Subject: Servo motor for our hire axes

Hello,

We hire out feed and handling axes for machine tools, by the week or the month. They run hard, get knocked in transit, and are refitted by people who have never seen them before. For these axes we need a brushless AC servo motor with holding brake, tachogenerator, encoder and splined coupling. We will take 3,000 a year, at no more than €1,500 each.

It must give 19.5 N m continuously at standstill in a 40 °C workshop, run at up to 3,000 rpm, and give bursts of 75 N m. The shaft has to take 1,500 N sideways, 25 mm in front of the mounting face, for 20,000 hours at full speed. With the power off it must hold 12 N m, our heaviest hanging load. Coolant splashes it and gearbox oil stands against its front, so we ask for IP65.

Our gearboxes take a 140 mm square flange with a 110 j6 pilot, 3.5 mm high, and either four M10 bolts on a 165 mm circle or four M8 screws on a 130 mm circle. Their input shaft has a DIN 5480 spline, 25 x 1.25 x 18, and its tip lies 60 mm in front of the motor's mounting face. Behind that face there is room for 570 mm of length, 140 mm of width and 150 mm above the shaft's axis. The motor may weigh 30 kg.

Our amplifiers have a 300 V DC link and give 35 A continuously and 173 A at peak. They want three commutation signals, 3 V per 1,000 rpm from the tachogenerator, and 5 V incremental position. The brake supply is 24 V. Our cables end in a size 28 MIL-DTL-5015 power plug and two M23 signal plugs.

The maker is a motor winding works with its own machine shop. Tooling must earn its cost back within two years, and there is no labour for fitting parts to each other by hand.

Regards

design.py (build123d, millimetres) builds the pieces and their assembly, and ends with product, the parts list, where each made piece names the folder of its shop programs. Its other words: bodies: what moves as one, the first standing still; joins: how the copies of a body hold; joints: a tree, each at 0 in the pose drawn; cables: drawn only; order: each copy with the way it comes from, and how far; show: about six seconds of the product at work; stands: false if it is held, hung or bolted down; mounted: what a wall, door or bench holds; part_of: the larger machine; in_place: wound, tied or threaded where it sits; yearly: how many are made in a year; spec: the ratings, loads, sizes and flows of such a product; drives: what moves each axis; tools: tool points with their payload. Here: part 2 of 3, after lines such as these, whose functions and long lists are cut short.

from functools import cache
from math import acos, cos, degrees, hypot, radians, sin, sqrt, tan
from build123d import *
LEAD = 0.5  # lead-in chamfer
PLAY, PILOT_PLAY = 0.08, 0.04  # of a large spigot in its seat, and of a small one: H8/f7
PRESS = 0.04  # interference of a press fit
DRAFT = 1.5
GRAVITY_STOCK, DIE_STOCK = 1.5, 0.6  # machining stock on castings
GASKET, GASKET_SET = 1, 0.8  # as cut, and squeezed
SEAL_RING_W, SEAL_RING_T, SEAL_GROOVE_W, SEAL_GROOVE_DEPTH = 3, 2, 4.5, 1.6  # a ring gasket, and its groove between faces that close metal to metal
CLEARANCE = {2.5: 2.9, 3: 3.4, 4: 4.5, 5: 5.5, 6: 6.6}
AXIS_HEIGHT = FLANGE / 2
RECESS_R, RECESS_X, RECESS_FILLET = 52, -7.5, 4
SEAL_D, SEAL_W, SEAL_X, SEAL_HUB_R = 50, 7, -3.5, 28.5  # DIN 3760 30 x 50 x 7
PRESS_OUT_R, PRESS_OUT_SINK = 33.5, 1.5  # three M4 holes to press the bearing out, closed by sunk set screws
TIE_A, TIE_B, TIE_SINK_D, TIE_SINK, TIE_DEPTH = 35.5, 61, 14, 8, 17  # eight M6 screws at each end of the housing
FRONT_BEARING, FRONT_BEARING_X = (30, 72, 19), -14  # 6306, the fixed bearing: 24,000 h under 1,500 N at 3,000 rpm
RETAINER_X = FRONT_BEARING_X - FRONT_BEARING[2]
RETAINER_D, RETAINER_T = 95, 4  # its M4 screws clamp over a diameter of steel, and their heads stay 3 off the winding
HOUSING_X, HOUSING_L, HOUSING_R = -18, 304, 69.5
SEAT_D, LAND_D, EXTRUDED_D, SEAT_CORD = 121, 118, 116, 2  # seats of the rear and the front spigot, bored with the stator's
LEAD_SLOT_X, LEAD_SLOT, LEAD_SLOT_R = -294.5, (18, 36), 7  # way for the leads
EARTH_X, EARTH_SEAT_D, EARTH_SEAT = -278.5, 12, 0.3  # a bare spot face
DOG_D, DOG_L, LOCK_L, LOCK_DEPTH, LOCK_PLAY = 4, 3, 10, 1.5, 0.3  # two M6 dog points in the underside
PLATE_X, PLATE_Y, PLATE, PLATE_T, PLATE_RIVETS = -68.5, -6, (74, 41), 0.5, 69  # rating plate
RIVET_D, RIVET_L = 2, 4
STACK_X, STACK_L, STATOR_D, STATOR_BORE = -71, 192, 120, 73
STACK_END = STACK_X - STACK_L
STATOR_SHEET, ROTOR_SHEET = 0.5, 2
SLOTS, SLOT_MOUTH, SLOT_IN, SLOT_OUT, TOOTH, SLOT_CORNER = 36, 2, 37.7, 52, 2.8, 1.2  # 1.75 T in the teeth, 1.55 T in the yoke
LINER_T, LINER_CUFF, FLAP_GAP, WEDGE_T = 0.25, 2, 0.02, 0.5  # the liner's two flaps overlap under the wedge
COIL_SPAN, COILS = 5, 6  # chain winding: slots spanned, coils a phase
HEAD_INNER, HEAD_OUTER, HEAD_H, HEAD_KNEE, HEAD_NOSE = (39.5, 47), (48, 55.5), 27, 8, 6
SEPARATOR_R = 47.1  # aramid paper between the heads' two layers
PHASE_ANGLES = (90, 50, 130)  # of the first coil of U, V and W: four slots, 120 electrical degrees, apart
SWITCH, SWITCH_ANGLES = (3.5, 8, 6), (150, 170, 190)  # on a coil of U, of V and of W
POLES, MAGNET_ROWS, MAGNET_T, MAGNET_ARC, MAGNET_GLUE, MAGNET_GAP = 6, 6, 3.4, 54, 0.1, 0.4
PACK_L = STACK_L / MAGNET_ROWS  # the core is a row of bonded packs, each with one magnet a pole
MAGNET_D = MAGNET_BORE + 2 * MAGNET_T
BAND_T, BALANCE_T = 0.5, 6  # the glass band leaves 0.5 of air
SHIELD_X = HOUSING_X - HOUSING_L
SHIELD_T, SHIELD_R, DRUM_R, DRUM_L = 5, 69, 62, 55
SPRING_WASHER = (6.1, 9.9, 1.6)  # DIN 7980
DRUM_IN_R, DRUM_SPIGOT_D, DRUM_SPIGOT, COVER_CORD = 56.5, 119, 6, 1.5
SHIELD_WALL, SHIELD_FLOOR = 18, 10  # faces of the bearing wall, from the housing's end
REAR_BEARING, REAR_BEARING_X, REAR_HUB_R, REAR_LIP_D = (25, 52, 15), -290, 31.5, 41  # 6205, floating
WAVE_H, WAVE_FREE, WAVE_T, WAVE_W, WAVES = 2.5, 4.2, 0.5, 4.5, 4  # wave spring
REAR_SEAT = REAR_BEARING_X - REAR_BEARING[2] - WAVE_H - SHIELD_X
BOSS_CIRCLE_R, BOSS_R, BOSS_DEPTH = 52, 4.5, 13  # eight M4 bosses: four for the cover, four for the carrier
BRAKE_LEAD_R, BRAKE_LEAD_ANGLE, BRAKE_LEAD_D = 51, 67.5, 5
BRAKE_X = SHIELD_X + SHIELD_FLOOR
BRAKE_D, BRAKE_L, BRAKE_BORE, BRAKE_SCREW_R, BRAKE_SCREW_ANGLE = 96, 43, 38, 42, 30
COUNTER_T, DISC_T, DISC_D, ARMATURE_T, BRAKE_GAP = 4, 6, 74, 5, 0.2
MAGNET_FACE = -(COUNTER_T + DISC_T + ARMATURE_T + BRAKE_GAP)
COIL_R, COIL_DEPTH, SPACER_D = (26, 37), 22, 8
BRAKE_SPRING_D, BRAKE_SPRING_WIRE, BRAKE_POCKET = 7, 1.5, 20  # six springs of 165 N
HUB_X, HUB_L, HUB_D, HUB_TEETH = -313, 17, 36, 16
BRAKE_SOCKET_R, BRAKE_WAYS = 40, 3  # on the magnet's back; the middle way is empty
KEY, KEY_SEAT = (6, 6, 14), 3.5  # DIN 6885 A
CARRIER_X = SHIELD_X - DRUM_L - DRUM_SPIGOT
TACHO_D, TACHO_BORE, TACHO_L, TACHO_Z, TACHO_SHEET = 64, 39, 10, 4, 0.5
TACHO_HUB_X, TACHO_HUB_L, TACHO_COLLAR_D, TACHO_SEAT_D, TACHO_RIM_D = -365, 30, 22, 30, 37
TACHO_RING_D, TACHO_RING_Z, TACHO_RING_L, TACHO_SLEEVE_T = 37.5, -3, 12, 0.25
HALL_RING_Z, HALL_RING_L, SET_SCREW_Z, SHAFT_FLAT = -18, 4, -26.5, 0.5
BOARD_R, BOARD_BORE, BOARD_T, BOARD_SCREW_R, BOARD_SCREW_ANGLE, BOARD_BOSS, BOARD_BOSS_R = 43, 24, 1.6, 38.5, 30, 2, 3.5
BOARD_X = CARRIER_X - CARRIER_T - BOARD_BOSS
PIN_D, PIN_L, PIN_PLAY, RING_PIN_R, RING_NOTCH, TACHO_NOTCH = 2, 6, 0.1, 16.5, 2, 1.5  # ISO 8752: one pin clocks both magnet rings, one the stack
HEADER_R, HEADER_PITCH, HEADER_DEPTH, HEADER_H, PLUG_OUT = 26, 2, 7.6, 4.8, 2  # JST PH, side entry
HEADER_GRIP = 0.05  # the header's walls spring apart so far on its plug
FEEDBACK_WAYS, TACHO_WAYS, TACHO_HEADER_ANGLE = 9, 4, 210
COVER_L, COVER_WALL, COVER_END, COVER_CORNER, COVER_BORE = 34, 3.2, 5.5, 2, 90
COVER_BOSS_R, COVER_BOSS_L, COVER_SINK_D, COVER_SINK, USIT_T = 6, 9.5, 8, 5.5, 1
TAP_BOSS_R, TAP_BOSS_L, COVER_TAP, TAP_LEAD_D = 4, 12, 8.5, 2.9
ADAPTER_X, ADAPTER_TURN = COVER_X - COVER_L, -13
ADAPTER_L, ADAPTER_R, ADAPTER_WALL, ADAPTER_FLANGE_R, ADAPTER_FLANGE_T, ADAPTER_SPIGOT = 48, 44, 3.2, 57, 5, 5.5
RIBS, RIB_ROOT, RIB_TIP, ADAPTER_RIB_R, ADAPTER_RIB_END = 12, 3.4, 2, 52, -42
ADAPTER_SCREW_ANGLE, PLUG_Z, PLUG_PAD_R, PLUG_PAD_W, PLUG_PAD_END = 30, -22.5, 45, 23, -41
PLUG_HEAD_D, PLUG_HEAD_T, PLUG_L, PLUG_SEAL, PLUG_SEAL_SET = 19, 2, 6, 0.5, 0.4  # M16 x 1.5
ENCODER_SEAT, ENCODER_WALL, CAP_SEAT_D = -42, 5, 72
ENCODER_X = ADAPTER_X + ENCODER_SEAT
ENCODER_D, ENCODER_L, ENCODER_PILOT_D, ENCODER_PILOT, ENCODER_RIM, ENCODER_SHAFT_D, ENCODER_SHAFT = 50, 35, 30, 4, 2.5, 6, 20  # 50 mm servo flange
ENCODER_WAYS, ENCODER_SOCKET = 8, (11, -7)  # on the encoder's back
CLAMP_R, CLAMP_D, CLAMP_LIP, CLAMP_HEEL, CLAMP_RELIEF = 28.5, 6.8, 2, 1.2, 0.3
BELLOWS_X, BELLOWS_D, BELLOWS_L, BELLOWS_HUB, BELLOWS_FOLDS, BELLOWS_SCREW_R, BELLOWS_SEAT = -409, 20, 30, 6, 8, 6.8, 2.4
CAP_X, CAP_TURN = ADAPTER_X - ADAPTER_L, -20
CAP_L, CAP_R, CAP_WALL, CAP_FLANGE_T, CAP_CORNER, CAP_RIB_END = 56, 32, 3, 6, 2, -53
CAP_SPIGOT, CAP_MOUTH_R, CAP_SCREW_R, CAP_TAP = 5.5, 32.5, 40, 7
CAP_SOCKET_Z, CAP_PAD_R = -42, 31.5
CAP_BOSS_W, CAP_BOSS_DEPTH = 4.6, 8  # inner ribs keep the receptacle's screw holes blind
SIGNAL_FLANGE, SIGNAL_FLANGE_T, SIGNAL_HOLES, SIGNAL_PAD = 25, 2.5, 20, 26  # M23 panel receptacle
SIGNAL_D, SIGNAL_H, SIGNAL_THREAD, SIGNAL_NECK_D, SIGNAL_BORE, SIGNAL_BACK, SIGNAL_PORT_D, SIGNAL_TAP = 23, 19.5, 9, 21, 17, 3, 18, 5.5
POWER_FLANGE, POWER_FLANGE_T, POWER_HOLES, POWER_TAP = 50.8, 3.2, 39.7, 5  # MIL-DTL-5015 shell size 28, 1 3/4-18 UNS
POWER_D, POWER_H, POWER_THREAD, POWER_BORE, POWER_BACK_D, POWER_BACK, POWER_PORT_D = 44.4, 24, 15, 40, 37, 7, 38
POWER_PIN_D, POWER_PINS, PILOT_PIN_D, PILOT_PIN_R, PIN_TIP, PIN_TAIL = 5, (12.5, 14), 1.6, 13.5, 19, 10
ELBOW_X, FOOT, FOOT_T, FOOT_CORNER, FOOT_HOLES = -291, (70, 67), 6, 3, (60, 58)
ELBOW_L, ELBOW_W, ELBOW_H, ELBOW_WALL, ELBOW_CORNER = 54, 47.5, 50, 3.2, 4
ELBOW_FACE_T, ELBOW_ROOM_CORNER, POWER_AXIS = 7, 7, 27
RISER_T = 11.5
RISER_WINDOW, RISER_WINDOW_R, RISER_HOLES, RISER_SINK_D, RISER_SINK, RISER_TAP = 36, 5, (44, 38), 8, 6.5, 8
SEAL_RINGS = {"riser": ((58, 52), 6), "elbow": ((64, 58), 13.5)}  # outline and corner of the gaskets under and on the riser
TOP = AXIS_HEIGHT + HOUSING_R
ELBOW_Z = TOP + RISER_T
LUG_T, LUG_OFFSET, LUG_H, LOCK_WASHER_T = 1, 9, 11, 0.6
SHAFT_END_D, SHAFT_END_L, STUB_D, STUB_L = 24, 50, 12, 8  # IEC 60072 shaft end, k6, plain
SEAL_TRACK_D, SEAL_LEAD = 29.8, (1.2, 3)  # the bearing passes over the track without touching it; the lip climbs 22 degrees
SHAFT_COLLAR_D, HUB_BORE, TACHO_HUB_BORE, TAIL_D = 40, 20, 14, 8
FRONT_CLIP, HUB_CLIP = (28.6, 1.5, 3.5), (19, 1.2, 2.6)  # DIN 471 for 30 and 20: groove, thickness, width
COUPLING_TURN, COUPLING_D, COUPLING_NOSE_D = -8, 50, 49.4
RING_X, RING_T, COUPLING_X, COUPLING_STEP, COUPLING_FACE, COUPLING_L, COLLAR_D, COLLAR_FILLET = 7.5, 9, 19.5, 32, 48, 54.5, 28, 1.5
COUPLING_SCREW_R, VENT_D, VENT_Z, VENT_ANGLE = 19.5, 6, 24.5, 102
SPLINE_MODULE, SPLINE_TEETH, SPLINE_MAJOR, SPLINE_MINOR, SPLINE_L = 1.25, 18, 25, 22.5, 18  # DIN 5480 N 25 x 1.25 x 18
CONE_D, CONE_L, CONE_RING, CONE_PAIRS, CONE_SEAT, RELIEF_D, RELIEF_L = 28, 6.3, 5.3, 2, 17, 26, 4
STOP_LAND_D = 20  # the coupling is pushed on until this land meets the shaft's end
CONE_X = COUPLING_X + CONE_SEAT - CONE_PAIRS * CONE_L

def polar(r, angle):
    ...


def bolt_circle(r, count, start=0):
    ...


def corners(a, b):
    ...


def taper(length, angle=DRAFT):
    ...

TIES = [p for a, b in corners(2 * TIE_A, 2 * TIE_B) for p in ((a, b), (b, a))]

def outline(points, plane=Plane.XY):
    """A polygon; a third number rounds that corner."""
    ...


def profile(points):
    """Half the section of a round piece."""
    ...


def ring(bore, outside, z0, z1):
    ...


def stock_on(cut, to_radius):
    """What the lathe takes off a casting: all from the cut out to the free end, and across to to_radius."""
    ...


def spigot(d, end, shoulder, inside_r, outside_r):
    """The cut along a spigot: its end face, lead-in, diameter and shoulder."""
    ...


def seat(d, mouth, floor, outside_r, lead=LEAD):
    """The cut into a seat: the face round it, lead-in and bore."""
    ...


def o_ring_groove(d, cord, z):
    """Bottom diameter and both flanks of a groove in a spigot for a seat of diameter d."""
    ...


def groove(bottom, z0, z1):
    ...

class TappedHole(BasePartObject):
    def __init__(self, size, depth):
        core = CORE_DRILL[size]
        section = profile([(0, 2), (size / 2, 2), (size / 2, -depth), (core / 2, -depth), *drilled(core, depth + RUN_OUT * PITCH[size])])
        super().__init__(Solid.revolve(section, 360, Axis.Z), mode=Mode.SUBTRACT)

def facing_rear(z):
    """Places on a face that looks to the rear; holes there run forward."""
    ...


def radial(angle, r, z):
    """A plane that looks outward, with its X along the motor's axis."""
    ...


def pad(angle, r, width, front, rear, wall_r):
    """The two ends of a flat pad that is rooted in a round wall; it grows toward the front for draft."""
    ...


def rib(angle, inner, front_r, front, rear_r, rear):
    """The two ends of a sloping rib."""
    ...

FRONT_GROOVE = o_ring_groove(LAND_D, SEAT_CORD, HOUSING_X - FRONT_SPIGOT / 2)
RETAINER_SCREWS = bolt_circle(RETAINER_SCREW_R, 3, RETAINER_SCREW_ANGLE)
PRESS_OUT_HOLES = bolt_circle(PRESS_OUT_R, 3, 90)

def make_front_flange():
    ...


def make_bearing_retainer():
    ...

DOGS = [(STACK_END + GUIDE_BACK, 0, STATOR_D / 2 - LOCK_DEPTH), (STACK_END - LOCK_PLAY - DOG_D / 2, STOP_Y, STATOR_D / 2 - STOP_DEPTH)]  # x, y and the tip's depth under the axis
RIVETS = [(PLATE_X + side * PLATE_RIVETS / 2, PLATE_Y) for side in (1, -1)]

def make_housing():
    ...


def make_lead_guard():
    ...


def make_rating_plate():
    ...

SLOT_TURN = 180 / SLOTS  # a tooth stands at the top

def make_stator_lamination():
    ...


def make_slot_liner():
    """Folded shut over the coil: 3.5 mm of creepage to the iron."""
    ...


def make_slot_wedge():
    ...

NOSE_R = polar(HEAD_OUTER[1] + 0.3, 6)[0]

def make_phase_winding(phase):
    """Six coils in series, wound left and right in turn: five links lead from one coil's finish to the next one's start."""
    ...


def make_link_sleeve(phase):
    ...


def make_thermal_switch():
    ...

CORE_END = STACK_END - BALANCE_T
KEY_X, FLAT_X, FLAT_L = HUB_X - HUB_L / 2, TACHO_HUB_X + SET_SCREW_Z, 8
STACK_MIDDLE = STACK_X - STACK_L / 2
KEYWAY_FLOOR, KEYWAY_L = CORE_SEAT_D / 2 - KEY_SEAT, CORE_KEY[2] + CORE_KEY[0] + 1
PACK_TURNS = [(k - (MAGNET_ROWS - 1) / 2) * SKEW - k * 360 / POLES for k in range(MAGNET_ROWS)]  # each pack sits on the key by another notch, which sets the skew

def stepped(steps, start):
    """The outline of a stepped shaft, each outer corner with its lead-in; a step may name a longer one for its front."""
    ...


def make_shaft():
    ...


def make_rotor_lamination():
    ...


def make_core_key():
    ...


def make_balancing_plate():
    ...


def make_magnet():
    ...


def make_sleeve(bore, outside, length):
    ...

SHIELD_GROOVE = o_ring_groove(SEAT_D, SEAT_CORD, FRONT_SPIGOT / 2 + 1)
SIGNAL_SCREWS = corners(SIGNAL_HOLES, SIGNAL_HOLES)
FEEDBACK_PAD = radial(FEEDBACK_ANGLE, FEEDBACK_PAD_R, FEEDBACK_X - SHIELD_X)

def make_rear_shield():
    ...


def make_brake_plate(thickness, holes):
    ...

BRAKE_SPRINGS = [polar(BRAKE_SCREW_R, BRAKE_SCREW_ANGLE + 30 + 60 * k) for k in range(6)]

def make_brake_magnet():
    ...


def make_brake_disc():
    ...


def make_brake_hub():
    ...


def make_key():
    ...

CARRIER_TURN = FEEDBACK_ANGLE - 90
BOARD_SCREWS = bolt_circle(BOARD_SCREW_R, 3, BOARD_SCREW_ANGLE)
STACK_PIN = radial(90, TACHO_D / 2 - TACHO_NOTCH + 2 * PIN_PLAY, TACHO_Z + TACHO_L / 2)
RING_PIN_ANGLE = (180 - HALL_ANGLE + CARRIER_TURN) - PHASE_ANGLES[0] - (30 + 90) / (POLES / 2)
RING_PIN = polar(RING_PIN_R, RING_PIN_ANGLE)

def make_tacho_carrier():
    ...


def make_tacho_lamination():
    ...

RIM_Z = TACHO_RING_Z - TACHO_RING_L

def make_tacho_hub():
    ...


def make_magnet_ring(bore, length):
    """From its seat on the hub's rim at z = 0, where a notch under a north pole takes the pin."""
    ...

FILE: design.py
HEADERS = {"J1": (90, FEEDBACK_WAYS), "J2": (TACHO_HEADER_ANGLE, TACHO_WAYS)}  # where each faces on the board, and its ways


def make_hall_board():
    with BuildPart() as board:
        with BuildSketch():
            Circle(BOARD_R)
            Circle(BOARD_BORE / 2, mode=Mode.SUBTRACT)
            with Locations(BOARD_SCREWS):
                Circle(3.2 / 2, mode=Mode.SUBTRACT)
        extrude(amount=BOARD_T)
    return board.part


def make_header(ways):
    with BuildPart() as header:
        Box(HEADER_DEPTH, (ways + 1) * HEADER_PITCH, HEADER_H, align=(Align.MIN, Align.CENTER, Align.MIN))
        with Locations((HEADER_DEPTH, 0, 0.5)):
            add(make_plug(ways, HEADER_GRIP), mode=Mode.SUBTRACT)
    return header.part


def make_plug(ways, narrower=0):
    with BuildPart() as plug:
        with Locations((PLUG_OUT, 0, 0)):
            Box(6.8, (ways + 0.4) * HEADER_PITCH - narrower, HEADER_H - 1.2, align=(Align.MAX, Align.CENTER, Align.MIN))
            Box(6.8, (ways - 2) * HEADER_PITCH, HEADER_H - 0.5, align=(Align.MAX, Align.CENTER, Align.MIN))  # the key
    return plug.part


# ================================================================ rear cover: z = 0 at its rim
COVER_RIM_CUT = [*seat(DRUM_SPIGOT_D, 0, -DRUM_SPIGOT - 0.5, DRUM_R + 1), (DRUM_R - COVER_WALL - 1, -DRUM_SPIGOT - 0.5)]
COVER_END_CUT = seat(COVER_BORE, -COVER_L, -COVER_L + COVER_END + 0.5, DRUM_R)
COVER_SCREWS = bolt_circle(BOSS_CIRCLE_R, 4, 45)
ADAPTER_SCREWS = bolt_circle(BOSS_CIRCLE_R, 4, ADAPTER_SCREW_ANGLE + ADAPTER_TURN)


@cache
def rear_cover_pins():
    """Cored leads keep the bosses as thin as the wall."""
    with BuildPart() as pins:
        for places, d, depth in ((COVER_SCREWS, COVER_SINK_D - DIE_STOCK, COVER_SINK), (ADAPTER_SCREWS, TAP_LEAD_D, COVER_TAP - 1)):
            with BuildSketch(Plane.XY.offset(-COVER_L - DIE_STOCK)):
                with Locations(places):
                    Circle(d / 2)
            extrude(amount=depth, taper=3)
    return pins.part


@cache
def rear_cover_casting():
    s, inside, floor = DIE_STOCK, DRUM_R - COVER_WALL, COVER_END - COVER_L
    with BuildPart() as casting:
        revolve(profile([
            (DRUM_R, s), (DRUM_R - taper(COVER_L), -COVER_L - s, COVER_CORNER), (COVER_BORE / 2 - s, -COVER_L - s),
            (COVER_BORE / 2 - s - 0.3, floor), (inside - taper(-floor), floor, 1.5), (inside, s)]), Axis.Z)
        with BuildSketch(Plane.XY.offset(COVER_BOSS_L - COVER_L)):
            with PolarLocations(BOSS_CIRCLE_R, 4, 45):
                Circle(COVER_BOSS_R)
                Rectangle(inside - BOSS_CIRCLE_R + 0.5, 2 * COVER_BOSS_R, align=(Align.MIN, Align.CENTER))
        extrude(amount=COVER_END - COVER_BOSS_L - 0.5, taper=-3)
        with BuildSketch(Plane.XY.offset(TAP_BOSS_L - COVER_L)):
            with Locations(ADAPTER_SCREWS):
                Circle(TAP_BOSS_R)
        extrude(amount=COVER_END - TAP_BOSS_L - 0.5, taper=-3)
        add(rear_cover_pins(), mode=Mode.SUBTRACT)
    return casting.part


def make_rear_cover():
    with BuildPart() as cover:
        add(rear_cover_casting())
        revolve(stock_on(COVER_RIM_CUT, 0), Axis.Z, mode=Mode.SUBTRACT)
        revolve(stock_on(COVER_END_CUT, 0), Axis.Z, mode=Mode.SUBTRACT)
        with Locations(facing_rear(-COVER_L)(COVER_SCREWS)):
            CounterBoreHole(CLEARANCE[4] / 2, COVER_SINK_D / 2, COVER_SINK, COVER_BOSS_L + 1)
        with Locations(facing_rear(-COVER_L)(ADAPTER_SCREWS)):
            TappedHole(4, COVER_TAP)
    return cover.part


# ================================================================ encoder adapter: z = 0 on the cover, its plug toward -X
ADAPTER_GROOVE = o_ring_groove(COVER_BORE, COVER_CORD, ADAPTER_SPIGOT / 2)
ADAPTER_SPIGOT_CUT = spigot(COVER_BORE - PLAY, ADAPTER_SPIGOT, 0, ADAPTER_R - ADAPTER_WALL - 1, ADAPTER_FLANGE_R + 1)
ADAPTER_SEAT_CUT = [*seat(CAP_SEAT_D, -ADAPTER_L, ENCODER_SEAT, ADAPTER_R + 1), *seat(ENCODER_PILOT_D + PILOT_PLAY, ENCODER_SEAT, ENCODER_SEAT + ENCODER_WALL + 1, 0)[1:]]
PLUG_PAD = radial(180, PLUG_PAD_R, PLUG_Z)
CAP_SCREW_ANGLE = 45 + CAP_TURN - ADAPTER_TURN
CLAMP_ANGLE = 0


@cache
def encoder_adapter_casting():
    s, inside, wall = DIE_STOCK, ADAPTER_R - ADAPTER_WALL, ENCODER_SEAT + ENCODER_WALL
    with BuildPart() as casting:
        revolve(profile([
            (inside + taper(ADAPTER_L, 1.3) - 0.4, ADAPTER_SPIGOT + s), (COVER_BORE / 2 + s, ADAPTER_SPIGOT + s), (COVER_BORE / 2 + s + 0.2, s, 0.8), (ADAPTER_FLANGE_R, s),
            (ADAPTER_FLANGE_R - 0.2, -ADAPTER_FLANGE_T, 1), (ADAPTER_R + taper(ADAPTER_L - ADAPTER_FLANGE_T, 1), -ADAPTER_FLANGE_T, 1), (ADAPTER_R, -ADAPTER_L - s),
            (CAP_SEAT_D / 2 - s, -ADAPTER_L - s), (CAP_SEAT_D / 2 - s - 0.3, ENCODER_SEAT - s, 0.8), (ENCODER_PILOT_D / 2 - s - 0.3, ENCODER_SEAT - s),
            (ENCODER_PILOT_D / 2 - s, wall), (inside - 0.3, wall, 1.5)]), Axis.Z)
        for k in range(RIBS):
            loft(rib((k + 0.5) * 360 / RIBS, ADAPTER_R - 1, ADAPTER_RIB_R, -ADAPTER_FLANGE_T + 0.5, ADAPTER_R, ADAPTER_RIB_END), ruled=True)
        loft(pad(180, PLUG_PAD_R + s, PLUG_PAD_W, -ADAPTER_FLANGE_T + 0.5, PLUG_PAD_END, ADAPTER_R - 1), ruled=True)
    return casting.part


def make_encoder_adapter():
    with BuildPart() as adapter:
        add(encoder_adapter_casting())
        revolve(stock_on(ADAPTER_SPIGOT_CUT, DRUM_R), Axis.Z, mode=Mode.SUBTRACT)
        revolve(stock_on(ADAPTER_SEAT_CUT, 0), Axis.Z, mode=Mode.SUBTRACT)
        revolve(groove(*ADAPTER_GROOVE), Axis.Z, mode=Mode.SUBTRACT)
        with PolarLocations(BOSS_CIRCLE_R, 4, ADAPTER_SCREW_ANGLE):
            Hole(CLEARANCE[4] / 2, ADAPTER_FLANGE_T + 1)
        with Locations(facing_rear(-ADAPTER_L)(bolt_circle(CAP_SCREW_R, 4, CAP_SCREW_ANGLE))):
            TappedHole(3, CAP_TAP)
        with Locations(facing_rear(ENCODER_SEAT)(bolt_circle(CLAMP_R, 3, CLAMP_ANGLE))):
            Hole(3 / 2, ENCODER_WALL + 1)
        with Locations(PLUG_PAD):
            Cylinder(PLUG_HEAD_D / 2 + 0.5, 3, align=(Align.CENTER, Align.CENTER, Align.MIN), mode=Mode.SUBTRACT)
            Hole(16 / 2, PLUG_L + 2)
    return adapter.part


def make_access_plug():
    with BuildPart() as plug:
        revolve(profile([(0, -PLUG_L), (7.3, -PLUG_L), (8, 0.7 - PLUG_L), (8, 0), (PLUG_HEAD_D / 2, 0), (PLUG_HEAD_D / 2, PLUG_HEAD_T, 1), (0, PLUG_HEAD_T)]), Axis.Z)
        with Locations((0, 0, PLUG_HEAD_T)):
            Box(PLUG_HEAD_D - 5, 1.6, 3, rotation=(0, 0, 30), mode=Mode.SUBTRACT)
    return plug.part


def make_encoder():
    r = ENCODER_D / 2
    with BuildPart() as encoder:
        revolve(profile([
            (ENCODER_SHAFT_D / 2 + 0.05, ENCODER_PILOT), (ENCODER_PILOT_D / 2 - LEAD, ENCODER_PILOT), (ENCODER_PILOT_D / 2, ENCODER_PILOT - LEAD), (ENCODER_PILOT_D / 2, 0),
            (r, 0), (r, -ENCODER_RIM), (r - 2.5, -ENCODER_RIM), (r - 2.5, -2 * ENCODER_RIM), (r, -2 * ENCODER_RIM), (r, -ENCODER_L, 2),
            (0, -ENCODER_L), (0, -ENCODER_L / 2), (ENCODER_SHAFT_D / 2 + 0.05, -ENCODER_L / 2)]), Axis.Z)
    return encoder.part


def make_encoder_shaft():
    with BuildPart() as shaft:
        revolve(profile([(0, ENCODER_SHAFT), *stepped([(ENCODER_SHAFT_D, 0.1 - ENCODER_L / 2)], ENCODER_SHAFT), (0, 0.1 - ENCODER_L / 2)]), Axis.Z)
    return shaft.part


def make_encoder_clamp():
    """A lever: it stands on its heel and on the encoder's rim, and the screw pulls between them."""
    with BuildPart() as clamp:
        Cylinder(CLAMP_D / 2, ENCODER_RIM + CLAMP_LIP, align=(Align.CENTER, Align.CENTER, Align.MAX))
        with Locations((CLAMP_D / 2 - CLAMP_HEEL, 0, 0)):
            Box(CLAMP_D, CLAMP_D, 2 * CLAMP_RELIEF, align=(Align.MAX, Align.CENTER, Align.CENTER), mode=Mode.SUBTRACT)
        with BuildSketch(Plane.XY.offset(-ENCODER_RIM)):
            with Locations((-0.8, 0)):
                SlotCenterToCenter(1.6, CLAMP_D)
        extrude(amount=-CLAMP_LIP)
        Hole(3.2 / 2)
    return clamp.part


BELLOWS_SCREWS = [Plane((-BELLOWS_SEAT, BELLOWS_SCREW_R, z), z_dir=(-1, 0, 0)).location for z in (-BELLOWS_HUB / 2, BELLOWS_HUB / 2 - BELLOWS_L)]


def make_bellows_coupling():
    r, step = BELLOWS_D / 2, (BELLOWS_L - 2 * BELLOWS_HUB) / (2 * BELLOWS_FOLDS)
    waves = [(r - (2.5 if k % 2 == 0 else 0.5), -BELLOWS_HUB - k * step) for k in range(2 * BELLOWS_FOLDS + 1)]
    with BuildPart() as bellows:
        revolve(profile([
            (TAIL_D / 2, 0), (r, 0), (r, -BELLOWS_HUB), *waves, (r, BELLOWS_HUB - BELLOWS_L), (r, -BELLOWS_L), (ENCODER_SHAFT_D / 2, -BELLOWS_L),
            (ENCODER_SHAFT_D / 2, BELLOWS_HUB - BELLOWS_L), *[(a - 0.6, z) for a, z in waves[::-1]], (TAIL_D / 2, -BELLOWS_HUB)]), Axis.Z)
        for place in BELLOWS_SCREWS:  # each hub is slit, with a clamp screw across the slit
            with Locations((0, 0, place.position.Z)):
                Box(0.8, r + 1, BELLOWS_HUB + 0.4, align=(Align.CENTER, Align.MIN, Align.CENTER), mode=Mode.SUBTRACT)
            with Locations(place):
                Cylinder(2.4, r, align=(Align.CENTER, Align.CENTER, Align.MIN), mode=Mode.SUBTRACT)
                Hole(CLEARANCE[2.5] / 2, BELLOWS_SEAT)
                Hole(2.5 / 2, r)
    return bellows.part


# ================================================================ encoder cap: z = 0 on the adapter, its receptacle up
CAP_GROOVE = o_ring_groove(CAP_SEAT_D, COVER_CORD, CAP_SPIGOT / 2)
CAP_SPIGOT_CUT = spigot(CAP_SEAT_D - PLAY, CAP_SPIGOT, 0, CAP_MOUTH_R - 1, ADAPTER_R + 1)
CAP_PAD = radial(90, CAP_PAD_R, CAP_SOCKET_Z)


@cache
def encoder_cap_casting():
    s, inside, root = DIE_STOCK, CAP_R - CAP_WALL, CAP_R + taper(CAP_L - CAP_FLANGE_T)
    with BuildPart() as casting:
        revolve(profile([
            (CAP_MOUTH_R + 0.3, CAP_SPIGOT + s), (CAP_SEAT_D / 2 + s, CAP_SPIGOT + s), (CAP_SEAT_D / 2 + s + 0.2, s, 0.8), (ADAPTER_R, s),
            (ADAPTER_R - 0.2, -CAP_FLANGE_T, 1), (root, -CAP_FLANGE_T, 1), (CAP_R, -CAP_L, CAP_CORNER), (0, -CAP_L),
            (0, CAP_WALL - CAP_L), (inside, CAP_WALL - CAP_L, 1.5), (root - CAP_WALL, -CAP_FLANGE_T + 2), (CAP_MOUTH_R, -1.5)]), Axis.Z)
        for k in range(1, RIBS):
            loft(rib(90 + k * 360 / RIBS, CAP_R - 1, ADAPTER_R - 1.3, -CAP_FLANGE_T + 0.5, CAP_R, CAP_RIB_END), ruled=True)
        loft(pad(90, CAP_PAD_R + s, SIGNAL_PAD, -CAP_FLANGE_T + 0.5, CAP_SOCKET_Z - SIGNAL_PAD / 2, CAP_R - 0.8), ruled=True)
        with BuildSketch(Plane.XY.offset(CAP_SOCKET_Z + SIGNAL_PAD / 2)):
            for side in (1, -1):
                add(outline([(side * (SIGNAL_HOLES + way * CAP_BOSS_W) / 2, y) for way, y in ((-1, CAP_PAD_R - CAP_BOSS_DEPTH), (1, CAP_PAD_R - CAP_BOSS_DEPTH), (1, CAP_R - 4), (-1, CAP_R - 2))]))
        extrude(amount=CAP_WALL / 2 - CAP_L - CAP_SOCKET_Z - SIGNAL_PAD / 2, taper=-1)
        loft(rib(90, CAP_R - 1, ADAPTER_R - 1.3, -CAP_FLANGE_T + 0.5, CAP_R, CAP_SOCKET_Z + SIGNAL_PAD / 2 + 2), ruled=True)
    return casting.part


def make_encoder_cap():
    with BuildPart() as cap:
        add(encoder_cap_casting())
        revolve(stock_on(CAP_SPIGOT_CUT, DRUM_R), Axis.Z, mode=Mode.SUBTRACT)
        revolve(groove(*CAP_GROOVE), Axis.Z, mode=Mode.SUBTRACT)
        with PolarLocations(CAP_SCREW_R, 4, 45):
            Hole(CLEARANCE[3] / 2, CAP_FLANGE_T + 1)
        with BuildSketch(CAP_PAD):
            Rectangle(SIGNAL_PAD, 2 * SIGNAL_PAD)
        extrude(amount=3, mode=Mode.SUBTRACT)
        with Locations(CAP_PAD):
            Hole(SIGNAL_PORT_D / 2, CAP_BOSS_DEPTH + 1)
            with Locations(SIGNAL_SCREWS):
                TappedHole(2.5, SIGNAL_TAP)
    return cap.part


# ================================================================ power connector: origins in the middle of the underside, X toward the shaft end
FOOT_SCREWS = corners(*FOOT_HOLES)
POWER_SCREWS = corners(POWER_HOLES, POWER_HOLES)
ELBOW_FACE = Plane((FOOT[0] / 2, 0, POWER_AXIS), x_dir=(0, 1, 0), z_dir=(1, 0, 0))


def seal_band(name, width):
    """A band of that width along the middle line of a ring gasket."""
    (a, b), corner = SEAL_RINGS[name]
    with BuildSketch() as band:
        for more, mode in ((width - SEAL_RING_W, Mode.ADD), (-width - SEAL_RING_W, Mode.SUBTRACT)):
            RectangleRounded(a + more, b + more, corner + more / 2, mode=mode)
    return band.sketch


def make_riser():
    with BuildPart() as riser:
        with BuildSketch():
            RectangleRounded(*FOOT, FOOT_CORNER)
            RectangleRounded(RISER_WINDOW, RISER_WINDOW, RISER_WINDOW_R, mode=Mode.SUBTRACT)
        extrude(amount=RISER_T)
        extrude(seal_band("riser", SEAL_GROOVE_W), SEAL_GROOVE_DEPTH, mode=Mode.SUBTRACT)
        extrude(Pos(Z=RISER_T) * seal_band("elbow", SEAL_GROOVE_W), -SEAL_GROOVE_DEPTH, mode=Mode.SUBTRACT)
        with Locations((0, 0, RISER_T)):
            with GridLocations(*RISER_HOLES, 2, 2):
                CounterBoreHole(CLEARANCE[4] / 2, RISER_SINK_D / 2, RISER_SINK)
            with Locations(FOOT_SCREWS):
                Hole(5 / 2)
    return riser.part


@cache
def elbow_room():
    front = FOOT[0] / 2 - ELBOW_FACE_T
    length = ELBOW_L - ELBOW_FACE_T - ELBOW_WALL
    with BuildPart() as room:
        with BuildSketch(Plane.XY.offset(-DIE_STOCK)) as plan:
            with Locations((front - length / 2, 0)):
                Rectangle(length, ELBOW_W - 2 * ELBOW_WALL)
            fillet(plan.vertices().group_by(Axis.X)[-1], ELBOW_ROOM_CORNER)
            fillet(plan.vertices().group_by(Axis.X)[0], 3)
        extrude(amount=ELBOW_H - ELBOW_WALL + DIE_STOCK, taper=1.3)
        fillet(room.edges().group_by(Axis.Z)[-1], 1)
    return room.part


@cache
def elbow_port():
    with BuildPart() as port:
        with BuildSketch(ELBOW_FACE.offset(DIE_STOCK)):
            Circle(POWER_PORT_D / 2 + 0.3)
        extrude(amount=-ELBOW_FACE_T - ELBOW_ROOM_CORNER, taper=2)
    return port.part


@cache
def elbow_block():
    front = FOOT[0] / 2 + DIE_STOCK
    with BuildPart() as casting:
        with BuildSketch(Plane.XY.offset(FOOT_T)):
            with Locations((FOOT[0] / 2 - ELBOW_L, 0)):
                RectangleRounded(ELBOW_L + 10, ELBOW_W, ELBOW_CORNER, align=(Align.MIN, Align.CENTER))
        extrude(amount=ELBOW_H - FOOT_T, taper=1)
        fillet(casting.edges().group_by(Axis.Z)[-1], 2)
        with BuildSketch(Plane.XY.offset(-DIE_STOCK)):
            with Locations((DIE_STOCK, 0)):
                RectangleRounded(FOOT[0] + 2 * DIE_STOCK, FOOT[1], FOOT_CORNER)
        extrude(amount=FOOT_T + DIE_STOCK, taper=DRAFT)
        split(bisect_by=Plane.YZ.offset(front), keep=Keep.BOTTOM)
    return casting.part


@cache
def elbow_casting():
    with BuildPart() as casting:
        add(elbow_block())
        add(elbow_room(), mode=Mode.SUBTRACT)
        add(elbow_port(), mode=Mode.SUBTRACT)
    return casting.part


def make_elbow():
    with BuildPart() as elbow:
        add(elbow_casting())
        split(bisect_by=Plane.XY)
        split(bisect_by=ELBOW_FACE, keep=Keep.BOTTOM)
        with Locations(FOOT_SCREWS):
            Hole(CLEARANCE[5] / 2, FOOT_T + 1)
        with Locations(ELBOW_FACE), Locations(POWER_SCREWS):
            TappedHole(3, POWER_TAP)
    return elbow.part


def make_ring_gasket(name):
    with BuildPart() as gasket:
        extrude(seal_band(name, SEAL_RING_W), SEAL_RING_T)
    return gasket.part


def make_flange_gasket(side, corner, port, screws, hole):
    with BuildPart() as gasket:
        with BuildSketch():
            RectangleRounded(side, side, corner)
            Circle(port / 2, mode=Mode.SUBTRACT)
            with Locations(screws):
                Circle(hole / 2, mode=Mode.SUBTRACT)
        extrude(amount=GASKET)
    return gasket.part


def thread_ridges(d, pitch, start, end):
    """The turns of a coupling thread that stands in the open, drawn as rings."""
    turns = round((end - start) / pitch)
    return [(d / 2 - 0.3 * pitch * (k % 2 == 0), start + k * (end - start) / (2 * turns)) for k in range(2 * turns + 1)]


def make_power_receptacle():
    neck = POWER_D / 2 - 0.7
    with BuildPart() as shell:
        with BuildSketch():
            RectangleRounded(POWER_FLANGE, POWER_FLANGE, 4)
            Circle(POWER_BACK_D / 2 - 1, mode=Mode.SUBTRACT)
            with Locations(POWER_SCREWS):
                Circle(3.7 / 2, mode=Mode.SUBTRACT)
        extrude(amount=POWER_FLANGE_T)
        revolve(profile([
            (POWER_BACK_D / 2 - 1.5, -POWER_BACK), (POWER_BACK_D / 2, -POWER_BACK), (POWER_BACK_D / 2, 1), (neck, 1), *thread_ridges(POWER_D, 25.4 / 18, POWER_H - POWER_THREAD, POWER_H),
            (POWER_BORE / 2, POWER_H), (POWER_BORE / 2, 6), (POWER_BACK_D / 2 - 1.5, 6)]), Axis.Z)
        with Locations((0, -POWER_BORE / 2, 6)):  # the polarising key
            Box(2, 2.4, POWER_H - 8, align=(Align.CENTER, Align.CENTER, Align.MIN))
    return shell.part

def make_signal_receptacle():
    with BuildPart() as shell:
        with BuildSketch():
            RectangleRounded(SIGNAL_FLANGE, SIGNAL_FLANGE, 2.5)
            Circle(SIGNAL_BORE / 2, mode=Mode.SUBTRACT)
            with Locations(SIGNAL_SCREWS):
                Circle(2.7 / 2, mode=Mode.SUBTRACT)
        extrude(amount=SIGNAL_FLANGE_T)
        revolve(profile([
            (SIGNAL_BORE / 2, 1), (SIGNAL_NECK_D / 2, 1), (SIGNAL_NECK_D / 2, SIGNAL_H - SIGNAL_THREAD), *thread_ridges(SIGNAL_D, 1, SIGNAL_H - SIGNAL_THREAD, SIGNAL_H),
            (SIGNAL_D / 2 - 1.5, SIGNAL_H), (SIGNAL_D / 2 - 1.5, SIGNAL_H - SIGNAL_THREAD + 1), (SIGNAL_BORE / 2, SIGNAL_H - SIGNAL_THREAD + 1)]), Axis.Z)
    return shell.part


POWER_CONTACTS = corners(*POWER_PINS)  # earth, U, W, V
PILOT_CONTACTS = [(0, 0), *bolt_circle(PILOT_PIN_R, 4)]  # screen, brake +, brake -, thermal switch twice
SIGNAL_CONTACTS = bolt_circle(6.3, 9) + bolt_circle(2.4, 3)


def make_insert(d, back, front, contacts):
    with BuildPart() as insert:
        with BuildSketch(Plane.XY.offset(back)):
            Circle((d + PRESS) / 2)
            for places, size in contacts:
                with Locations(places):
                    Circle((size - PRESS) / 2, mode=Mode.SUBTRACT)
        extrude(amount=front - back)
    return insert.part


def make_pin(d, tail, tip):
    with BuildPart() as pin:
        revolve(profile([(0, tail), (d / 2, tail), (d / 2, tip, 0.4 * d), (0, tip)]), Axis.Z)
    return pin.part


def make_earth_lug():
    with BuildPart() as lug:
        with BuildSketch():
            with Locations((0, LUG_OFFSET / 2)):
                SlotCenterToCenter(LUG_OFFSET, 9, rotation=90)
            Circle(5.3 / 2, mode=Mode.SUBTRACT)
        extrude(amount=LUG_T)
        with Locations((0, LUG_OFFSET, 0)):
            Cylinder(3, LUG_H, align=(Align.CENTER, Align.CENTER, Align.MIN))
    return lug.part


# ================================================================ coupling: the body's z = 0 at its rear face
COUPLING_OUTSIDE = [(COLLAR_D / 2 - LEAD, COUPLING_L), (COLLAR_D / 2, COUPLING_L - LEAD), (COLLAR_D / 2, COUPLING_FACE, COLLAR_FILLET), (COUPLING_NOSE_D / 2 - LEAD, COUPLING_FACE),
                    (COUPLING_NOSE_D / 2, COUPLING_FACE - LEAD), (COUPLING_NOSE_D / 2, COUPLING_STEP), (COUPLING_D / 2, COUPLING_STEP), (COUPLING_D / 2, LEAD), (COUPLING_D / 2 - LEAD, 0)]
SPLINE_Z, STOP_Z = COUPLING_L - SPLINE_L, SHAFT_END_L - COUPLING_X
COUPLING_BORE = [(CONE_D / 2 + LEAD, 0), (CONE_D / 2, LEAD), (CONE_D / 2, CONE_SEAT), ((SHAFT_END_D + 0.02) / 2, CONE_SEAT), ((SHAFT_END_D + 0.02) / 2, STOP_Z),
                 (STOP_LAND_D / 2, STOP_Z), (STOP_LAND_D / 2, SPLINE_Z - RELIEF_L)]
COUPLING_SCREWS = bolt_circle(COUPLING_SCREW_R, 4, 45)
RING_NOSE = CONE_X - RING_X
RING_STEPS = [(CONE_D - 0.1, RING_T), (COUPLING_D, 0)]
RING_BORE = SHAFT_END_D + 0.1


def spline_outline():
    """The inner spline: involute flanks of 30 degrees, profile shift 0.45."""
    pitch_r = SPLINE_MODULE * SPLINE_TEETH / 2
    base_r, involute = pitch_r * cos(radians(30)), lambda a: degrees(tan(a) - a)
    gap = 90 / SPLINE_TEETH + degrees(0.45 * SPLINE_MODULE * tan(radians(30)) / pitch_r) + involute(radians(30))
    flank = [(r, gap - involute(acos(base_r / r))) for r in (SPLINE_MINOR / 2, (SPLINE_MINOR + SPLINE_MAJOR) / 4, SPLINE_MAJOR / 2)]
    return [polar(r, 360 * k / SPLINE_TEETH + a) for k in range(SPLINE_TEETH) for r, a in [(r, -a) for r, a in flank] + flank[::-1]]


def make_coupling_body():
    with BuildPart() as body:
        revolve(profile([
            *COUPLING_OUTSIDE, *COUPLING_BORE, (RELIEF_D / 2, SPLINE_Z - RELIEF_L), (RELIEF_D / 2, SPLINE_Z),
            (SPLINE_MINOR / 2 - 0.2, SPLINE_Z), (SPLINE_MINOR / 2 - 0.2, COUPLING_L - 1), (SPLINE_MINOR / 2 + 0.8, COUPLING_L)]), Axis.Z)
        extrude(outline(spline_outline(), Plane.XY.offset(SPLINE_Z)), SPLINE_L, mode=Mode.SUBTRACT)
        with Locations(COUPLING_SCREWS):
            Hole(CLEARANCE[6] / 2, COUPLING_FACE + 1)
        with BuildSketch(Plane.XY.offset(COUPLING_FACE)):
            with Locations(COUPLING_SCREWS):
                Circle(10.5 / 2)
        extrude(amount=COUPLING_L, mode=Mode.SUBTRACT)
        with Locations(radial(VENT_ANGLE, COUPLING_D / 2, VENT_Z)):
            Hole(VENT_D / 2, COUPLING_D / 2)
    return body.part


def make_pressure_ring():
    r = RING_BORE / 2
    with BuildPart() as pressure_ring:
        revolve(profile([(r, RING_NOSE), *stepped(RING_STEPS, RING_NOSE), (r + LEAD, 0), (r, LEAD)]), Axis.Z)
        with Locations(COUPLING_SCREWS):
            Hole(6 / 2, RING_T + 1)
    return pressure_ring.part


def make_cone_ring(inner):
    """One of a pair of tapered rings: pushed together, they grip shaft and hub."""
    low, high, stagger = (SHAFT_END_D - PRESS) / 2, (CONE_D + PRESS) / 2, CONE_L - CONE_RING
    thick, thin = high - 0.15, low + 0.15
    on_cone = lambda z: thick + (thin - thick) * z / CONE_L
    with BuildPart() as cone:
        if inner:
            revolve(profile([(low, 0), (thick, 0), (on_cone(CONE_RING), CONE_RING), (low, CONE_RING)]), Axis.Z)
        else:
            revolve(profile([(on_cone(stagger), stagger), (high, stagger), (high, CONE_L), (thin, CONE_L)]), Axis.Z)
    return cone.part


# ================================================================ standard parts
SOCKET_HEADS = {2.5: (4.5, 2), 3: (5.5, 2.5), 4: (7, 3), 5: (8.5, 4), 6: (10, 5)}  # ISO 4762: head, key
PAN_HEADS = {2.5: (5, 2.1), 3: (5.6, 2.4)}  # ISO 7045: head, height


@cache
def make_screw(d, length):
    head, key = SOCKET_HEADS[d]
    with BuildPart() as screw:
        revolve(profile([(0, -length), (0.4 * d, -length), (d / 2, 0.1 * d - length), (d / 2, 0), (head / 2, 0), (head / 2, 0.9 * d), (0.45 * head, d), (0, d)]), Axis.Z)
        with BuildSketch(Plane.XY.offset(d)):
            RegularPolygon(key / 2, 6, major_radius=False)
        extrude(amount=-0.55 * d, mode=Mode.SUBTRACT)
    return screw.part


@cache
def make_pan_screw(d, length):
    head, high = PAN_HEADS[d]
    with BuildPart() as screw:
        revolve(profile([(0, -length), (0.4 * d, -length), (d / 2, 0.1 * d - length), (d / 2, 0), (head / 2, 0), (head / 2, 0.45 * high), (0.29 * head, high), (0, high)]), Axis.Z)
        with BuildSketch(Plane.XY.offset(high)):
            Rectangle(0.5 * head, 0.2 * d)
            Rectangle(0.2 * d, 0.5 * head)
        extrude(amount=-0.6 * high, mode=Mode.SUBTRACT)
    return screw.part


def make_set_screw(d, length):
    with BuildPart() as screw:
        revolve(profile([(0, -length), (0.39 * d, -length), (d / 2, 0.12 * d - length), (d / 2, 0), (0, 0)]), Axis.Z)
        with BuildSketch():
            RegularPolygon(d / 4, 6, major_radius=False)
        extrude(amount=-length / 2, mode=Mode.SUBTRACT)
    return screw.part


def make_dog_screw():
    with BuildPart() as screw:
        add(make_set_screw(6, LOCK_L - DOG_L))
        with BuildSketch(Plane.XY.offset(-LOCK_L)):
            Circle(DOG_D / 2)
        extrude(amount=DOG_L)
    return screw.part


def make_spring_pin():
    with BuildPart() as pin:
        revolve(ring(0.6 * PIN_D, PIN_D + PRESS, 0, PIN_L), Axis.Z)
        Box(PIN_D, 0.2, PIN_L, align=(Align.MIN, Align.CENTER, Align.MIN), mode=Mode.SUBTRACT)
    return pin.part


def make_spring_washer():
    """As fitted: pressed flat."""
    bore, outside, thickness = SPRING_WASHER
    with BuildPart() as washer:
        revolve(ring(bore, outside, 0, thickness), Axis.Z)
        Box(outside, 0.6, 3 * thickness, rotation=(15, 0, 0), align=(Align.MIN, Align.CENTER, Align.CENTER), mode=Mode.SUBTRACT)
    return washer.part


def make_drive_rivet():
    with BuildPart() as rivet:
        revolve(profile([(0, -RIVET_L), (RIVET_D / 2 - 0.3, -RIVET_L), (RIVET_D / 2 + 0.02, 0.5 - RIVET_L), (RIVET_D / 2 + 0.02, 0), (1.8, 0), (1.8, 1.3, 1.2), (0, 1.3)]), Axis.Z)
    return rivet.part


def make_o_ring(bore, cord):
    with BuildPart() as o_ring:
        Torus((bore + cord) / 2, cord / 2)
    return o_ring.part


def make_bonded_seal():
    """A steel ring with a rubber lip, which stands proud of both faces."""
    with BuildPart() as seal:
        revolve(profile([(2, -0.12), (2.8, -0.12), (2.9, 0), (3.5, 0), (3.5, USIT_T), (2.9, USIT_T), (2.8, USIT_T + 0.12), (2, USIT_T + 0.12)]), Axis.Z)
    return seal.part


def make_bearing_ring(sizes, inner):
    bore, outside, width = sizes
    shoulder = bore / 2 + 0.16 * (outside - bore)
    a, b, c = shoulder + 0.3, outside / 2 - 3.5, outside / 2
    track = lambda r, play: [(r, width / 2 + 3 - play), (shoulder - 1.2 + play, width / 2 + 1.2 - play), (shoulder - 1.2 + play, width / 2 - 1.2 + play), (r, width / 2 - 3 + play)]
    with BuildPart() as bearing_ring:
        if inner:
            revolve(profile([(bore / 2, 0), (bore / 2, width), (shoulder, width), *track(shoulder, 0), (shoulder, 0)]), Axis.Z)
        else:  # with its row of balls, and the seals, which lie a little below the faces
            revolve(profile([(a, 0.4), (b, 0.4), (b, 0), (c - 0.3, 0), (c, 0.3), (c, width - 0.3), (c - 0.3, width), (b, width), (b, width - 0.4), (a, width - 0.4), *track(a, 0.02)]), Axis.Z)
    return bearing_ring.part


def make_shaft_seal():
    """Its lip looks outward, toward the gearbox's oil."""
    shaft, rim = SEAL_TRACK_D / 2, SEAL_D / 2
    with BuildPart() as seal:
        revolve(profile([
            (shaft + 1, 0), (rim - LEAD, 0), (rim, LEAD), (rim, SEAL_W), (rim - 2, SEAL_W), (rim - 2, 2), (shaft + 3, 2),
            (shaft + 2, 3.5), (shaft + 3.2, 4.5), (shaft + 3.2, SEAL_W - 0.7), (shaft + 1, SEAL_W - 0.7), (shaft - 0.1, SEAL_W - 2)]), Axis.Z)
    return seal.part


def make_circlip(bore, thickness, width):
    with BuildPart() as clip:
        with BuildSketch():
            with Locations((0, -width / 5)):
                Circle(bore / 2 + 0.8 * width)
            with Locations([(side * 3, bore / 2 + 1.8) for side in (1, -1)]):
                Circle(2.2)
                Circle(1, mode=Mode.SUBTRACT)
            Circle(bore / 2, mode=Mode.SUBTRACT)
            Rectangle(2, bore, align=(Align.CENTER, Align.MIN), mode=Mode.SUBTRACT)
        extrude(amount=thickness)
    return clip.part


def make_wave_spring():
    """Gap type, drawn as fitted: its crests press 0.1 into bearing and shield."""
    outer, rise, steps = REAR_BEARING[1] / 2 - 0.3, (WAVE_H - WAVE_T) / 2 + 0.1, 12 * WAVES
    heights = [WAVE_H / 2 + rise * sin(radians(360 * WAVES * k / steps)) for k in range(steps)]
    with BuildPart() as spring:
        loft([Rot(Z=360 * k / steps) * ring(2 * (outer - WAVE_W), 2 * outer, z - WAVE_T / 2, z + WAVE_T / 2) for k, z in enumerate(heights)])
    return spring.part


# ================================================================ places
def at(x, turn=0):
    """A piece's place on the axis."""
    return Plane((x, 0, AXIS_HEIGHT), x_dir=(0, 1, 0), z_dir=(1, 0, 0)).location * Rot(Z=turn)


def from_rear(x, points, turn=0):
    """Places of screws that are driven from the rear."""
    return [at(x, turn) * place for place in facing_rear(0)(points)]


def on_axis(x, r, angle):
    y, z = polar(r, angle)
    return [x, y, AXIS_HEIGHT + z]


NOSE_X = STACK_END - HEAD_H + HEAD_NOSE / 2
SEPARATOR_L = HEAD_H - HEAD_NOSE - HEAD_KNEE
SLEEVE_PLACES = [[at(STACK_MIDDLE, angle + k * 360 / COILS) for k in range(COILS - 1)] for angle in PHASE_ANGLES]
SWITCH_PLACES = [at(NOSE_X, angle) * Pos(X=NOSE_R) for angle in SWITCH_ANGLES]
FEEDBACK_SEAT = at(SHIELD_X) * FEEDBACK_PAD.location
ENCODER_SEAT_PLACE = at(CAP_X, CAP_TURN) * CAP_PAD.location
SIGNAL_PLACES = [place * Pos(Z=GASKET_SET) for place in (FEEDBACK_SEAT, ENCODER_SEAT_PLACE)]
POWER_PLACE = Pos(ELBOW_X, 0, ELBOW_Z) * ELBOW_FACE.offset(GASKET_SET).location
SQUEEZED, IN_GROOVE = Pos(Z=(GASKET_SET - GASKET) / 2), Pos(Z=(SEAL_GROOVE_DEPTH - SEAL_RING_T) / 2)
BOARD_PLACE = at(BOARD_X, CARRIER_TURN) * Rot(Y=180)
HEADER_PLACES = [BOARD_PLACE * Rot(Z=angle) * Pos(HEADER_R, 0, BOARD_T) for angle, _ in HEADERS.values()]
ENCODER_ANGLE = 90 + CAP_TURN
BRAKE_SOCKET_PLACE = at(BRAKE_X - BRAKE_L, BRAKE_LEAD_ANGLE) * Pos(X=BRAKE_SOCKET_R) * Rot(Y=90)
ENCODER_SOCKET_PLACE = at(ENCODER_X - ENCODER_L, ENCODER_ANGLE) * Pos(ENCODER_SOCKET) * Rot(Z=90) * Rot(X=180)
PLUGGED = Pos(HEADER_DEPTH, 0, 0.5)
LUG_Z = TOP - EARTH_SEAT + LOCK_WASHER_T
COVER_SCREW_X = ADAPTER_X + COVER_SINK
CARRIER_SCREWS = bolt_circle(BOSS_CIRCLE_R, 4)
WASHER_T = 0.8
STATOR_SHEETS, ROTOR_SHEETS, TACHO_SHEETS = round(STACK_L / STATOR_SHEET), round(STACK_L / ROTOR_SHEET), round(TACHO_L / TACHO_SHEET)
PACK_SHEETS = ROTOR_SHEETS // MAGNET_ROWS
MAGNET_PLACES = [(STACK_X - (row + 1) * PACK_L + MAGNET_GAP / 2, turn + 360 * pole / POLES) for row, turn in enumerate(PACK_TURNS) for pole in range(POLES)]

if __name__ == "__main__":
    stator_lamination, rotor_lamination, tacho_lamination = make_stator_lamination(), make_rotor_lamination(), make_tacho_lamination()
    liner, wedge, magnet, balancing_plate = make_slot_liner(), make_slot_wedge(), make_magnet(), make_balancing_plate()
    rivet, clamp, press_out_screw, spring_washer, spring_pin = make_drive_rivet(), make_encoder_clamp(), make_set_screw(4, 4), make_spring_washer(), make_spring_pin()
    link_sleeves, separator = [make_link_sleeve(phase) for phase in range(3)], make_sleeve(2 * SEPARATOR_R, 2 * (SEPARATOR_R + LINER_T), SEPARATOR_L)
    thermal_switch = make_thermal_switch()
    spacer = make_sleeve(CLEARANCE[5], SPACER_D, -MAGNET_FACE - COUNTER_T)
    brake_spring = make_sleeve(BRAKE_SPRING_D - 2 * BRAKE_SPRING_WIRE, BRAKE_SPRING_D, BRAKE_POCKET + BRAKE_GAP)
    washer, bonded_seal = make_sleeve(4.3, 9, WASHER_T), make_bonded_seal()
    signal_receptacle, signal_gasket = make_signal_receptacle(), make_flange_gasket(SIGNAL_PAD, 2, SIGNAL_PORT_D, SIGNAL_SCREWS, 2.7)
    signal_insert, signal_pin = make_insert(SIGNAL_BORE, -SIGNAL_BACK + 1, 11, [(SIGNAL_CONTACTS, 1)]), make_pin(1, -SIGNAL_BACK, SIGNAL_H - 3)
    power_pin, pilot_pin = make_pin(POWER_PIN_D, -PIN_TAIL, PIN_TIP), make_pin(PILOT_PIN_D, -PIN_TAIL, PIN_TIP)
    dog_screw, inner_cone, outer_cone = make_dog_screw(), make_cone_ring(True), make_cone_ring(False)
    assembly = Compound(children=[
        at(HOUSING_X) * make_housing(),  # Housing-1
        at(0) * make_front_flange(),  # Front flange-1
        *[at(-TIE_SINK) * Pos(p) * make_screw(6, 25) for p in TIES],  # Flange screw
        *[at(RECESS_X - PRESS_OUT_SINK) * Pos(p) * press_out_screw for p in PRESS_OUT_HOLES],  # Press-out screw
        at(sum(FRONT_GROOVE[1:]) / 2) * make_o_ring(FRONT_GROOVE[0], SEAT_CORD),  # Flange O-ring-1
        at(SHIELD_X + sum(SHIELD_GROOVE[1:]) / 2) * make_o_ring(SHIELD_GROOVE[0], SEAT_CORD),  # Shield O-ring-1
        at(SEAL_X - SEAL_W) * make_shaft_seal(),  # Shaft seal-1
        at(RETAINER_X) * make_bearing_ring(FRONT_BEARING, False),  # Front bearing outer-1
        at(RETAINER_X) * make_bearing_ring(FRONT_BEARING, True),  # Front bearing inner-1
        at(RETAINER_X - RETAINER_T) * make_bearing_retainer(),  # Bearing retainer-1
        *[place * make_screw(4, 12) for place in from_rear(RETAINER_X - RETAINER_T, RETAINER_SCREWS)],  # Retainer screw
        at(FRONT_BEARING_X) * make_circlip(*FRONT_CLIP),  # Bearing circlip-1
        *[Pos(x, y, AXIS_HEIGHT - tip - LOCK_L) * Rot(X=180) * dog_screw for x, y, tip in DOGS],  # Stator screw
        Pos(LEAD_SLOT_X, 0, TOP + 1) * make_lead_guard(),  # Lead guard-1
        Pos(PLATE_X, PLATE_Y, TOP) * make_rating_plate(),  # Rating plate-1
        *[Pos(x, y, TOP + PLATE_T) * rivet for x, y in RIVETS],  # Drive rivet
        *[at(STACK_X - (k + 1) * STATOR_SHEET, SLOT_TURN) * stator_lamination for k in range(STATOR_SHEETS)],  # Stator lamination
        *[at(STACK_MIDDLE, SLOT_TURN + 360 * k / SLOTS) * liner for k in range(SLOTS)],  # Slot liner
        *[at(STACK_MIDDLE, SLOT_TURN + 360 * k / SLOTS) * wedge for k in range(SLOTS)],  # Slot wedge
        at(STACK_MIDDLE, PHASE_ANGLES[0]) * make_phase_winding(0),  # Winding U-1
        at(STACK_MIDDLE, PHASE_ANGLES[1]) * make_phase_winding(1),  # Winding V-1
        at(STACK_MIDDLE, PHASE_ANGLES[2]) * make_phase_winding(2),  # Winding W-1
        *[place * link_sleeves[0] for place in SLEEVE_PLACES[0]],  # Link sleeve U
        *[place * link_sleeves[1] for place in SLEEVE_PLACES[1]],  # Link sleeve V
        *[place * link_sleeves[2] for place in SLEEVE_PLACES[2]],  # Link sleeve W
        *[at(x) * separator for x in (STACK_X + HEAD_KNEE, STACK_END - HEAD_KNEE - SEPARATOR_L)],  # Phase separator
        *[place * thermal_switch for place in SWITCH_PLACES],  # Thermal switch
        at(0) * make_shaft(),  # Shaft-1
        at(0) * radial(90, KEYWAY_FLOOR, STACK_MIDDLE).location * make_core_key(),  # Core key-1
        *[at(x) * balancing_plate for x in (STACK_X, CORE_END)],  # Balancing plate
        *[at(STACK_X - (k + 1) * ROTOR_SHEET, PACK_TURNS[k // PACK_SHEETS]) * rotor_lamination for k in range(ROTOR_SHEETS)],  # Rotor lamination
        *[at(x, angle) * magnet for x, angle in MAGNET_PLACES],  # Magnet
        at(STACK_END) * make_sleeve(MAGNET_D, MAGNET_D + 2 * BAND_T, STACK_L),  # Rotor band-1
        at(REAR_BEARING_X - REAR_BEARING[2]) * make_bearing_ring(REAR_BEARING, False),  # Rear bearing outer-1
        at(REAR_BEARING_X - REAR_BEARING[2]) * make_bearing_ring(REAR_BEARING, True),  # Rear bearing inner-1
        at(SHIELD_X + REAR_SEAT) * make_wave_spring(),  # Wave spring-1
        at(SHIELD_X) * make_rear_shield(),  # Rear shield-1
        at(BRAKE_X) * Pos(polar(BRAKE_LEAD_R, BRAKE_LEAD_ANGLE)) * make_sleeve(BRAKE_LEAD_D - 1, BRAKE_LEAD_D + 0.1, SHIELD_WALL - SHIELD_FLOOR + 1),  # Lead sleeve-1
        *[place * spring_washer for place in from_rear(SHIELD_X - SHIELD_T, TIES)],  # Shield washer
        *[place * make_screw(6, 20) for place in from_rear(SHIELD_X - SHIELD_T - SPRING_WASHER[2], TIES)],  # Shield screw
        at(0) * radial(90, HUB_BORE / 2 - KEY_SEAT, KEY_X).location * make_key(),  # Key-1
        at(HUB_X) * make_brake_hub(),  # Brake hub-1
        at(HUB_X - HUB_L - HUB_CLIP[1]) * make_circlip(*HUB_CLIP),  # Hub circlip-1
        at(BRAKE_X) * make_brake_plate(COUNTER_T, CLEARANCE[5]),  # Brake counter plate-1
        at(BRAKE_X - COUNTER_T) * make_brake_disc(),  # Brake disc-1
        at(BRAKE_X - COUNTER_T - DISC_T) * make_brake_plate(ARMATURE_T, SPACER_D + 0.1),  # Brake armature-1
        at(BRAKE_X) * make_brake_magnet(),  # Brake magnet-1
        at(BRAKE_X + MAGNET_FACE - COIL_DEPTH) * make_sleeve(2 * COIL_R[0], 2 * COIL_R[1], COIL_DEPTH - 1),  # Brake coil-1
        *[at(BRAKE_X + MAGNET_FACE) * Pos(p) * spacer for p in bolt_circle(BRAKE_SCREW_R, 3, BRAKE_SCREW_ANGLE)],  # Brake spacer
        *[at(BRAKE_X + MAGNET_FACE - BRAKE_POCKET) * Pos(p) * brake_spring for p in BRAKE_SPRINGS],  # Brake spring
        *[place * make_screw(5, 50) for place in from_rear(BRAKE_X - BRAKE_L, bolt_circle(BRAKE_SCREW_R, 3, BRAKE_SCREW_ANGLE))],  # Brake screw
        BRAKE_SOCKET_PLACE * make_header(BRAKE_WAYS),  # Brake socket-1
        BRAKE_SOCKET_PLACE * PLUGGED * make_plug(BRAKE_WAYS),  # Brake plug-1
        at(TACHO_HUB_X) * make_tacho_hub(),  # Tacho hub-1
        at(TACHO_HUB_X + (RIM_Z + HALL_RING_Z - PIN_L) / 2) * Pos(RING_PIN) * spring_pin,  # Clocking pin-1
        at(CARRIER_X, CARRIER_TURN) * STACK_PIN.location * spring_pin,  # Clocking pin-2
        at(TACHO_HUB_X + RIM_Z, RING_PIN_ANGLE) * make_magnet_ring(TACHO_SEAT_D, TACHO_RING_L),  # Tacho magnet ring-1
        at(TACHO_HUB_X + RIM_Z) * make_sleeve(TACHO_RING_D, TACHO_RING_D + 2 * TACHO_SLEEVE_T, TACHO_RING_L),  # Tacho magnet sleeve-1
        at(TACHO_HUB_X + HALL_RING_Z, RING_PIN_ANGLE) * Rot(X=180) * make_magnet_ring(TACHO_COLLAR_D, HALL_RING_L),  # Commutation magnet-1
        at(0) * radial(90, TACHO_HUB_BORE / 2 - SHAFT_FLAT + 4, FLAT_X).location * make_set_screw(4, 4),  # Set screw-1
        at(CARRIER_X, CARRIER_TURN) * make_tacho_carrier(),  # Tacho carrier-1
